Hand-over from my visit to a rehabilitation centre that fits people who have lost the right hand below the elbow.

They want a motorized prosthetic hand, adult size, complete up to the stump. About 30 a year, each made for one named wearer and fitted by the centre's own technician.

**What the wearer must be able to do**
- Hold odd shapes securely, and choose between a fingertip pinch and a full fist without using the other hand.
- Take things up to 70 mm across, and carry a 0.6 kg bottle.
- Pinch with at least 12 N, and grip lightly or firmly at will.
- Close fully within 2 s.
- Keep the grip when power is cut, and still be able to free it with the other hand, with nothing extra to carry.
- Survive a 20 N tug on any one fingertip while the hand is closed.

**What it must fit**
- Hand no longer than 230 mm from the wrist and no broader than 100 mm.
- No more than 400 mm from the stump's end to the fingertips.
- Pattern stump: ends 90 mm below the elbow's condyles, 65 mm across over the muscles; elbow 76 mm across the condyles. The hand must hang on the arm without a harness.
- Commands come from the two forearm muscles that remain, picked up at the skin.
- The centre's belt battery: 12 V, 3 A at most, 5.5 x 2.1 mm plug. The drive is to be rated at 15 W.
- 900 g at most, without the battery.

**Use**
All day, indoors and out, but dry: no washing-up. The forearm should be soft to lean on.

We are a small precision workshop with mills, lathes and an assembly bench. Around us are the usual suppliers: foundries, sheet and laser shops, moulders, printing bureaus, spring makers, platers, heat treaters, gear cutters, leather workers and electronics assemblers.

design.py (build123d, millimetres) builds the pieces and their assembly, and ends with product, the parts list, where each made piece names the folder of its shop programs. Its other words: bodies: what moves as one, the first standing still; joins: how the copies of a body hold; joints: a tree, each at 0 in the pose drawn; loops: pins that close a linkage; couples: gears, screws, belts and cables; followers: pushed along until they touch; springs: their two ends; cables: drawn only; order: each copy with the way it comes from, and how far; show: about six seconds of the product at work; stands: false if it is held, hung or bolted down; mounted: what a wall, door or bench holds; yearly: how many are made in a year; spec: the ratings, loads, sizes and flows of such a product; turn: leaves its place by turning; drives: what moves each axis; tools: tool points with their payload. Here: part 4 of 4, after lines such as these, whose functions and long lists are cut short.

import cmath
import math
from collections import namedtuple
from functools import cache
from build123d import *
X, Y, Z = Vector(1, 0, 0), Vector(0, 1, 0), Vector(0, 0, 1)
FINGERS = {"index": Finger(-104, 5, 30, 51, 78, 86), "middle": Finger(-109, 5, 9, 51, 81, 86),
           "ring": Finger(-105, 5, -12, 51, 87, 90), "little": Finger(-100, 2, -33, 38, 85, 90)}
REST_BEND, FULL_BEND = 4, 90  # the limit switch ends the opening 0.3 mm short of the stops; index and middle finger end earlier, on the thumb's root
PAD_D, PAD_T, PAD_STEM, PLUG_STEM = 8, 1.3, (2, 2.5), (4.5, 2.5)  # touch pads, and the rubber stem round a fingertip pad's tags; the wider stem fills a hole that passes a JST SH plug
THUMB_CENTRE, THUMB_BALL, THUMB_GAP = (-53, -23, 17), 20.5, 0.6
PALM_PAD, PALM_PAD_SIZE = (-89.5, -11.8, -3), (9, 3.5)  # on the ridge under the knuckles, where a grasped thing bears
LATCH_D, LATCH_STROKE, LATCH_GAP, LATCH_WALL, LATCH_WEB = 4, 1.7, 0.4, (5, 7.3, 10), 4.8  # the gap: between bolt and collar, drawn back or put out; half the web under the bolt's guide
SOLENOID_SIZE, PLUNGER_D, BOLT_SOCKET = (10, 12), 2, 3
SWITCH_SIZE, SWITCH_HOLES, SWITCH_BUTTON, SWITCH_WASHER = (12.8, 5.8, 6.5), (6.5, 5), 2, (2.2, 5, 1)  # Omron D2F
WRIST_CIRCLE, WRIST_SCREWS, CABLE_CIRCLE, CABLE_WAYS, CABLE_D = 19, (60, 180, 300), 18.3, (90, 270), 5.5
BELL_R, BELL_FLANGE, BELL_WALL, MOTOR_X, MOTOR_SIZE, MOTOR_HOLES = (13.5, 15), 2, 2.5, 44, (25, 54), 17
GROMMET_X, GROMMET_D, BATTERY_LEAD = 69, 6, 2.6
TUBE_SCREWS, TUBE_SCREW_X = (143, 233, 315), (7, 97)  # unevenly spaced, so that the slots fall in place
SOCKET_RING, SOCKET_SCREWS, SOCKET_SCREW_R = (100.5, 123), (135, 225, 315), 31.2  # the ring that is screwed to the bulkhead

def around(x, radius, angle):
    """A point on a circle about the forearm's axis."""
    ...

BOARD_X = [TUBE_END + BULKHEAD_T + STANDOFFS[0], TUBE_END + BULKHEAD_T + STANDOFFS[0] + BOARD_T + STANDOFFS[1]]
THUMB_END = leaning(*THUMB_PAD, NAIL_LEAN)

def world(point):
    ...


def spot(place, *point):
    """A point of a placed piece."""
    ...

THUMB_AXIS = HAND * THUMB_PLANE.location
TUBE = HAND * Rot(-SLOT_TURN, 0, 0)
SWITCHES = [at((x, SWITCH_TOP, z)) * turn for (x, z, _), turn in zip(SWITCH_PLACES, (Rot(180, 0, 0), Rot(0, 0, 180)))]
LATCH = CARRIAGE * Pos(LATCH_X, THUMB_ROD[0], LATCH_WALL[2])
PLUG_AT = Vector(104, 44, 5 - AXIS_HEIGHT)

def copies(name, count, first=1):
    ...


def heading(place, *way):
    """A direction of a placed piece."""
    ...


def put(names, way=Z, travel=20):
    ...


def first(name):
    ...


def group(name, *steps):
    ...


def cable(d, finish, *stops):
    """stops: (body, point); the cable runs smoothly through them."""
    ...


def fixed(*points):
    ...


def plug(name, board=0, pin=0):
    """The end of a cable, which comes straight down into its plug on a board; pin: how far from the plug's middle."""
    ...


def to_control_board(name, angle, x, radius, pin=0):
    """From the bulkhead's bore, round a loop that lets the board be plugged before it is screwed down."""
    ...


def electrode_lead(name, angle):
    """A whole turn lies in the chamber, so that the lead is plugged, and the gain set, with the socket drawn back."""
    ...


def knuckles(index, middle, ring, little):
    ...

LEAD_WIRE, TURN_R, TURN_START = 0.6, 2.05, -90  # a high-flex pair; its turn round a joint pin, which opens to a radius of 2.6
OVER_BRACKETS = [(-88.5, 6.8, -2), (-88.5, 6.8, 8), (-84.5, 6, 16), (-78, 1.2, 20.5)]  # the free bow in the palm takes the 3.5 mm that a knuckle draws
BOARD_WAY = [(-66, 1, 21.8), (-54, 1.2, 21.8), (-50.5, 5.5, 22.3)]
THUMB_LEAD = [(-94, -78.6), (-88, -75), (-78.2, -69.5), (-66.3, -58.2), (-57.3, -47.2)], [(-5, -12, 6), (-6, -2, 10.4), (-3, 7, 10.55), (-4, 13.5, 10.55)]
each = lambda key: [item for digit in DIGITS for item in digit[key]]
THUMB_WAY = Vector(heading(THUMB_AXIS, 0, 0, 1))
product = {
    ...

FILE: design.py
    # Supply: 12 V, 3 A at most, from a belt battery with its own switch and fuse, through the battery socket and its lead to J1, a 3.5 A fuse and a transistor that blocks a reversed battery, on the control board.
    # 5 V, 30 mA: regulator on the control board, for the controller, the pads and, through the link cable on J5, the amplifier board.
    # Gear motor (1.6 A rated; limited to 1 A, which gives 245 N, on a firm signal to 2.7 A, and to 2.5 s a grasp): DRV8871 bridge, J2, motor leads.
    # Latch solenoid (1.25 A for 0.1 s before the motor starts, then chopped to 0.3 A while a pinch closes): MOSFET with a Schottky flywheel diode, J3, latch lead.
    # Limit switches: J6 and J7; at each the controller brakes the motor. Six pressure pads: pad leads, pad board, pad harness, J4, the controller's converter.
    # Two electrodes: screened leads to the amplifier board, whose two rectified channels ask for closing and opening.
    # Every signal lead in the hand ends in a JST SH plug, which passes the stem holes of thumb and palm pad, the finger's window and the wrist's sleeves; a finger's lead is threaded by its bare end.
    # No power plug fits another socket: the latch has a flat JST ACH (2 A), which passes the sleeves too, the battery a two-way XH and the motor a three-way XH.
    "cables": [*each("cables"),
               cable(LEAD_WIRE, "red plastic", *(("thumb", world(p)) for p in (THUMB_END.origin - THUMB_END.z_dir * PLUG_STEM[1], *((x, y, THUMB_CENTRE[2]) for x, y in THUMB_LEAD[0]))),
                     *(("thumb", spot(THUMB_AXIS, *p)) for p in THUMB_LEAD[1]), *fixed((-60, -7.5, 32.5), (-53, -7, 34), (-43, -5.5, 31.5), (-37, -2, 31), (-35.5, 5.5, 29.5)), *plug("thumb", 2)),
               cable(LEAD_WIRE, "red plastic", *fixed(Vector(PALM_PAD) + Y * PLUG_STEM[1], (-89.8, -4, -3), (-90.2, 2.5, -3), *OVER_BRACKETS, *BOARD_WAY, (-40, 8.5, 23)), *plug("palm", 2)),
               cable(1.8, "grey plastic", *plug("harness", 2)[::-1], *fixed((-18, 8, 19), (-11, 3, 18), (-4, 0.8, CABLE_CIRCLE), (14, 0.8, CABLE_CIRCLE), around(50, 17, 116), around(90, 15, 160)),
                     *to_control_board("pads", 165, 112, 11)),
               cable(1.2, "blue plastic", ("frame", spot(SWITCHES[0], 0, SWITCH_SIZE[1] / 2, SWITCH_SIZE[2] + 3.5)),
                     *fixed((-23, 0.6, -18.5), around(-4, CABLE_CIRCLE, 270), around(14, CABLE_CIRCLE, 270), around(50, 17.2, 285), around(90, 15, 300)), *to_control_board("closed", 300, 114, 13)),
               cable(1.2, "blue plastic", ("frame", spot(SWITCHES[1], 0, SWITCH_SIZE[1] / 2, SWITCH_SIZE[2] + 3.5)),
                     *fixed((-29.5, 4, 15.4), (-22, 4.5, 14.8), (-12, 0, 16.5), (-4, -0.8, CABLE_CIRCLE - 0.8), (14, -0.8, CABLE_CIRCLE - 0.8), around(50, 16.5, 108), around(90, 15, 150)),
                     *to_control_board("open", 155, 114, 11.5)),
               cable(1.2, "yellow plastic", ("carriage", spot(LATCH, 0, 0, SOLENOID_SIZE[1])), ("carriage", spot(LATCH, 0, 2.5, SOLENOID_SIZE[1] + 2.5)),
                     *fixed((-17, -7, 23), (-11, -2.5, 19.5), (-4, -0.8, CABLE_CIRCLE + 0.8), (14, -0.8, CABLE_CIRCLE + 0.8), around(50, 17.5, 124), around(90, 15, 170)), *to_control_board("latch", 175, 115.5, 12.5)),
               *(cable(1.4, finish, *fixed((MOTOR_X + MOTOR_SIZE[1] + 1, y, 0), (102.5, y, 0.3 * y)), *to_control_board("motor", angle, 116, 9, pin))
                 for y, angle, pin, finish in ((-8.5, 320, -2.5, "red plastic"), (8.5, 140, 2.5, "black plastic"))),
               cable(2, "grey plastic", *plug("amplifier")[::-1], *fixed((BOARD_X[0] - 10.5, 0, 21), (BOARD_X[0] - 6, 0, 24.8), (BOARD_X[0], 0, 25.3), (BOARD_X[1] + 7, 0, 25.3), (BOARD_X[1] + 12, 0, 21)), *plug("control", 1)),
               electrode_lead("flexor", 0), electrode_lead("extensor", 180),
               cable(BATTERY_LEAD, "black rubber", *to_control_board("battery", 245, 112.5, 9.5)[::-1],
                     *fixed(around(92, 15, 250), (80, 0, -14.2), (72, 0, -15), *((GROMMET_X, 0, z) for z in (-18.8, -23.2, -30)), (72, 0, -37), (79, 0, -40.5), (87, 10, -43), (90, 30, -43), PLUG_AT - (8, 2, 1), PLUG_AT))],
    "order": [
        *each("order"),
        group("thumb bracket", first("Thumb bracket-1"), put("Thumb bush-1", -THUMB_WAY), put("Thumb bush-2", THUMB_WAY)),
        group("thumb", first("Thumb-1"), put("Thumb pad-1", THUMB_END.z_dir, 5), put("@thumb bracket", heading(THUMB_AXIS, 0, 1, 0), 25), put(["Thumb shaft-1", "Thumb crank pin-1"], -THUMB_WAY, 35)),
        group("latch", {"put": ["Latch solenoid-1", "Latch plunger-1"]}, put("Latch bolt-1", -Z)),
        group("carriage", first("Carriage nut-1"), put("@latch")),
        group("pawl", first("Thumb pawl-1"), put("Spring post-1", -Z)),
        group("thumb guide", first("Thumb guide-1"), put("Spring post-2", -X)),
        group("thumb drive", first("Thumb rod-1"), put("Plain washer-1", X, 50), put("Return spring-1", X, 50), put("@thumb guide", X, 45),
              put("@pawl", -Y), put("Pawl pin-1"), put("Pawl spring-1", -Z), put("@carriage", X, 30),
              *(put(f"{piece}-1", X) for piece in ("Thumb collar", "Thumb spring", "Large washer", "Thumb nut with thread lock"))),
        group("mechanism", first("Frame plate-1"), put("Guide post-1", Y), put("Frame screw-3", -Y), put(copies("Bracket dowel", 4), Y), put("@thumb drive", X, 50),
              *(step for n, way in ((1, -Z), (2, Z)) for step in (put([f"Limit switch-{n}", f"Switch button-{n}"], way), put(f"Switch nut plate-{n}", way))),
              put(copies("Switch washer", 4), Y), put(copies("Switch screw", 4), Y)),
        group("levers", first("Balance bar-1"), put(copies("Rocker", 2), -Y), put(copies("Rocker pin", 2), -Y)),
        group("wrist", first("Wrist collar-1"), put(["Bearing inner ring-1", "Bearing outer ring-1"], -X), put("Lead screw-1", -X, 35), put("Bearing spacer-1", X, 30),
              put(["Bearing inner ring-2", "Bearing outer ring-2"], X, 30), put("Lock nut-1", X), put("Guide rod-1", -X), put(copies("Cable sleeve", 2), X), put("Jaw coupling-1", X), put("Release wheel-1", X), put("Set screw-1", Y)),
        group("motor", first("Motor bell-1"), put(["Gear motor-1", "Motor shaft-1"], X), put(copies("Motor screw", 2), -X, 40)),
        group("forearm", first("Stump socket-1"), put("Electrode-1", -Y), put("Electrode-2", Y), put("Forearm sleeve-1", -X, 130),
              put("Inner elbow cover-1", -Y, 50), put("Outer elbow cover-1", Y, 50)),
        group("guard", first("Release guard-1"), put("Tommy pin-1", X)),
        first("Palm shell-1"), put("Palm pad-1", -Y),
        {"put": ["@thumb"], "turn": {"at": world((-125, -13, 17)), "axis": [-0.2, 0.1, 1], "angle": 25}, "path": [[0, 8, -1], [20, 44, 0], [0, 50, 0]]},
        {"put": ["@mechanism"], "path": [[0, 20.6, 0], [-1.5, 0, 0], [0, 2.5, 0], [-7, 0, 0], [0, 25, 0]]},
        put(copies("Frame screw", 2), Y, 30), put(copies("Palm screw", 4, 5), -Y),
        {"put": ["Pad board-1"], "path": [[0, 9, 0], [0, 0, -6], [0, 20, 0]]}, put(copies("Pad board screw", 2), Y, 30),
        *(step for n, name in enumerate(FINGERS, 1) for step in (put(f"@{name} finger", -X, 80), put(f"Palm screw-{n}", -Y, 15))),
        {"put": ["@levers"], "path": [[0, 5, 0], [0, 0, -1.5], [0, 20, 0]]}, put("Bar pin-1", Y),
        # The lead screw is turned into its nut as the wrist goes on, and the leads are threaded as their pieces go in
        put("@wrist", X, 90), put("@motor", X, 35), put(copies("Wrist screw", 3), X, 90),
        put("Wrist tube-1", X, 100), *(put(f"Tube screw-{n}", around(0, 1, a), 8) for n, a in enumerate(TUBE_SCREWS, 1)),
        put("Grommet-1", -Z, 8), put("Bulkhead-1", X), *(put(f"Bulkhead screw-{n}", around(0, 1, a), 8) for n, a in enumerate(TUBE_SCREWS, 1)),
        put(copies("Standoff", 3), X), put("Control board-1", X), put(copies("Short standoff", 3), X), put("Amplifier board-1", X), put(copies("Board screw", 3), X),
        put("@forearm", X, 120), *(put(f"Socket screw-{n}", around(0, 1, a)) for n, a in enumerate(SOCKET_SCREWS, 1)), put("Back cover-1", Y), put(copies("Cover screw", 4), Y), put("Battery socket-1", Y),
        {"put": ["@guard"], "path": [heading(TUBE, 0, 6, 0), heading(TUBE, -8, 1.5, 0), heading(TUBE, -14, 3, 0), heading(TUBE, 0, 20, 0)]}],
    "show": [{"move": knuckles(*[REST_BEND] * 4), "seconds": 1.5}, {"move": {"latch": LATCH_STROKE}, "seconds": 0.3},
             {"move": knuckles(52, 54.3, 90, 90), "seconds": 1.3}, {"move": knuckles(*[REST_BEND] * 4), "seconds": 1.3}, {"move": {"latch": 0}, "seconds": 0.3},
             {"move": knuckles(*(f.bend for f in FINGERS.values())), "seconds": 1.5}],
    "spec": {"grams": 900, "volts": 12, "watts": 15},
    "stands": False, "mounted": ["Stump socket-1"]}
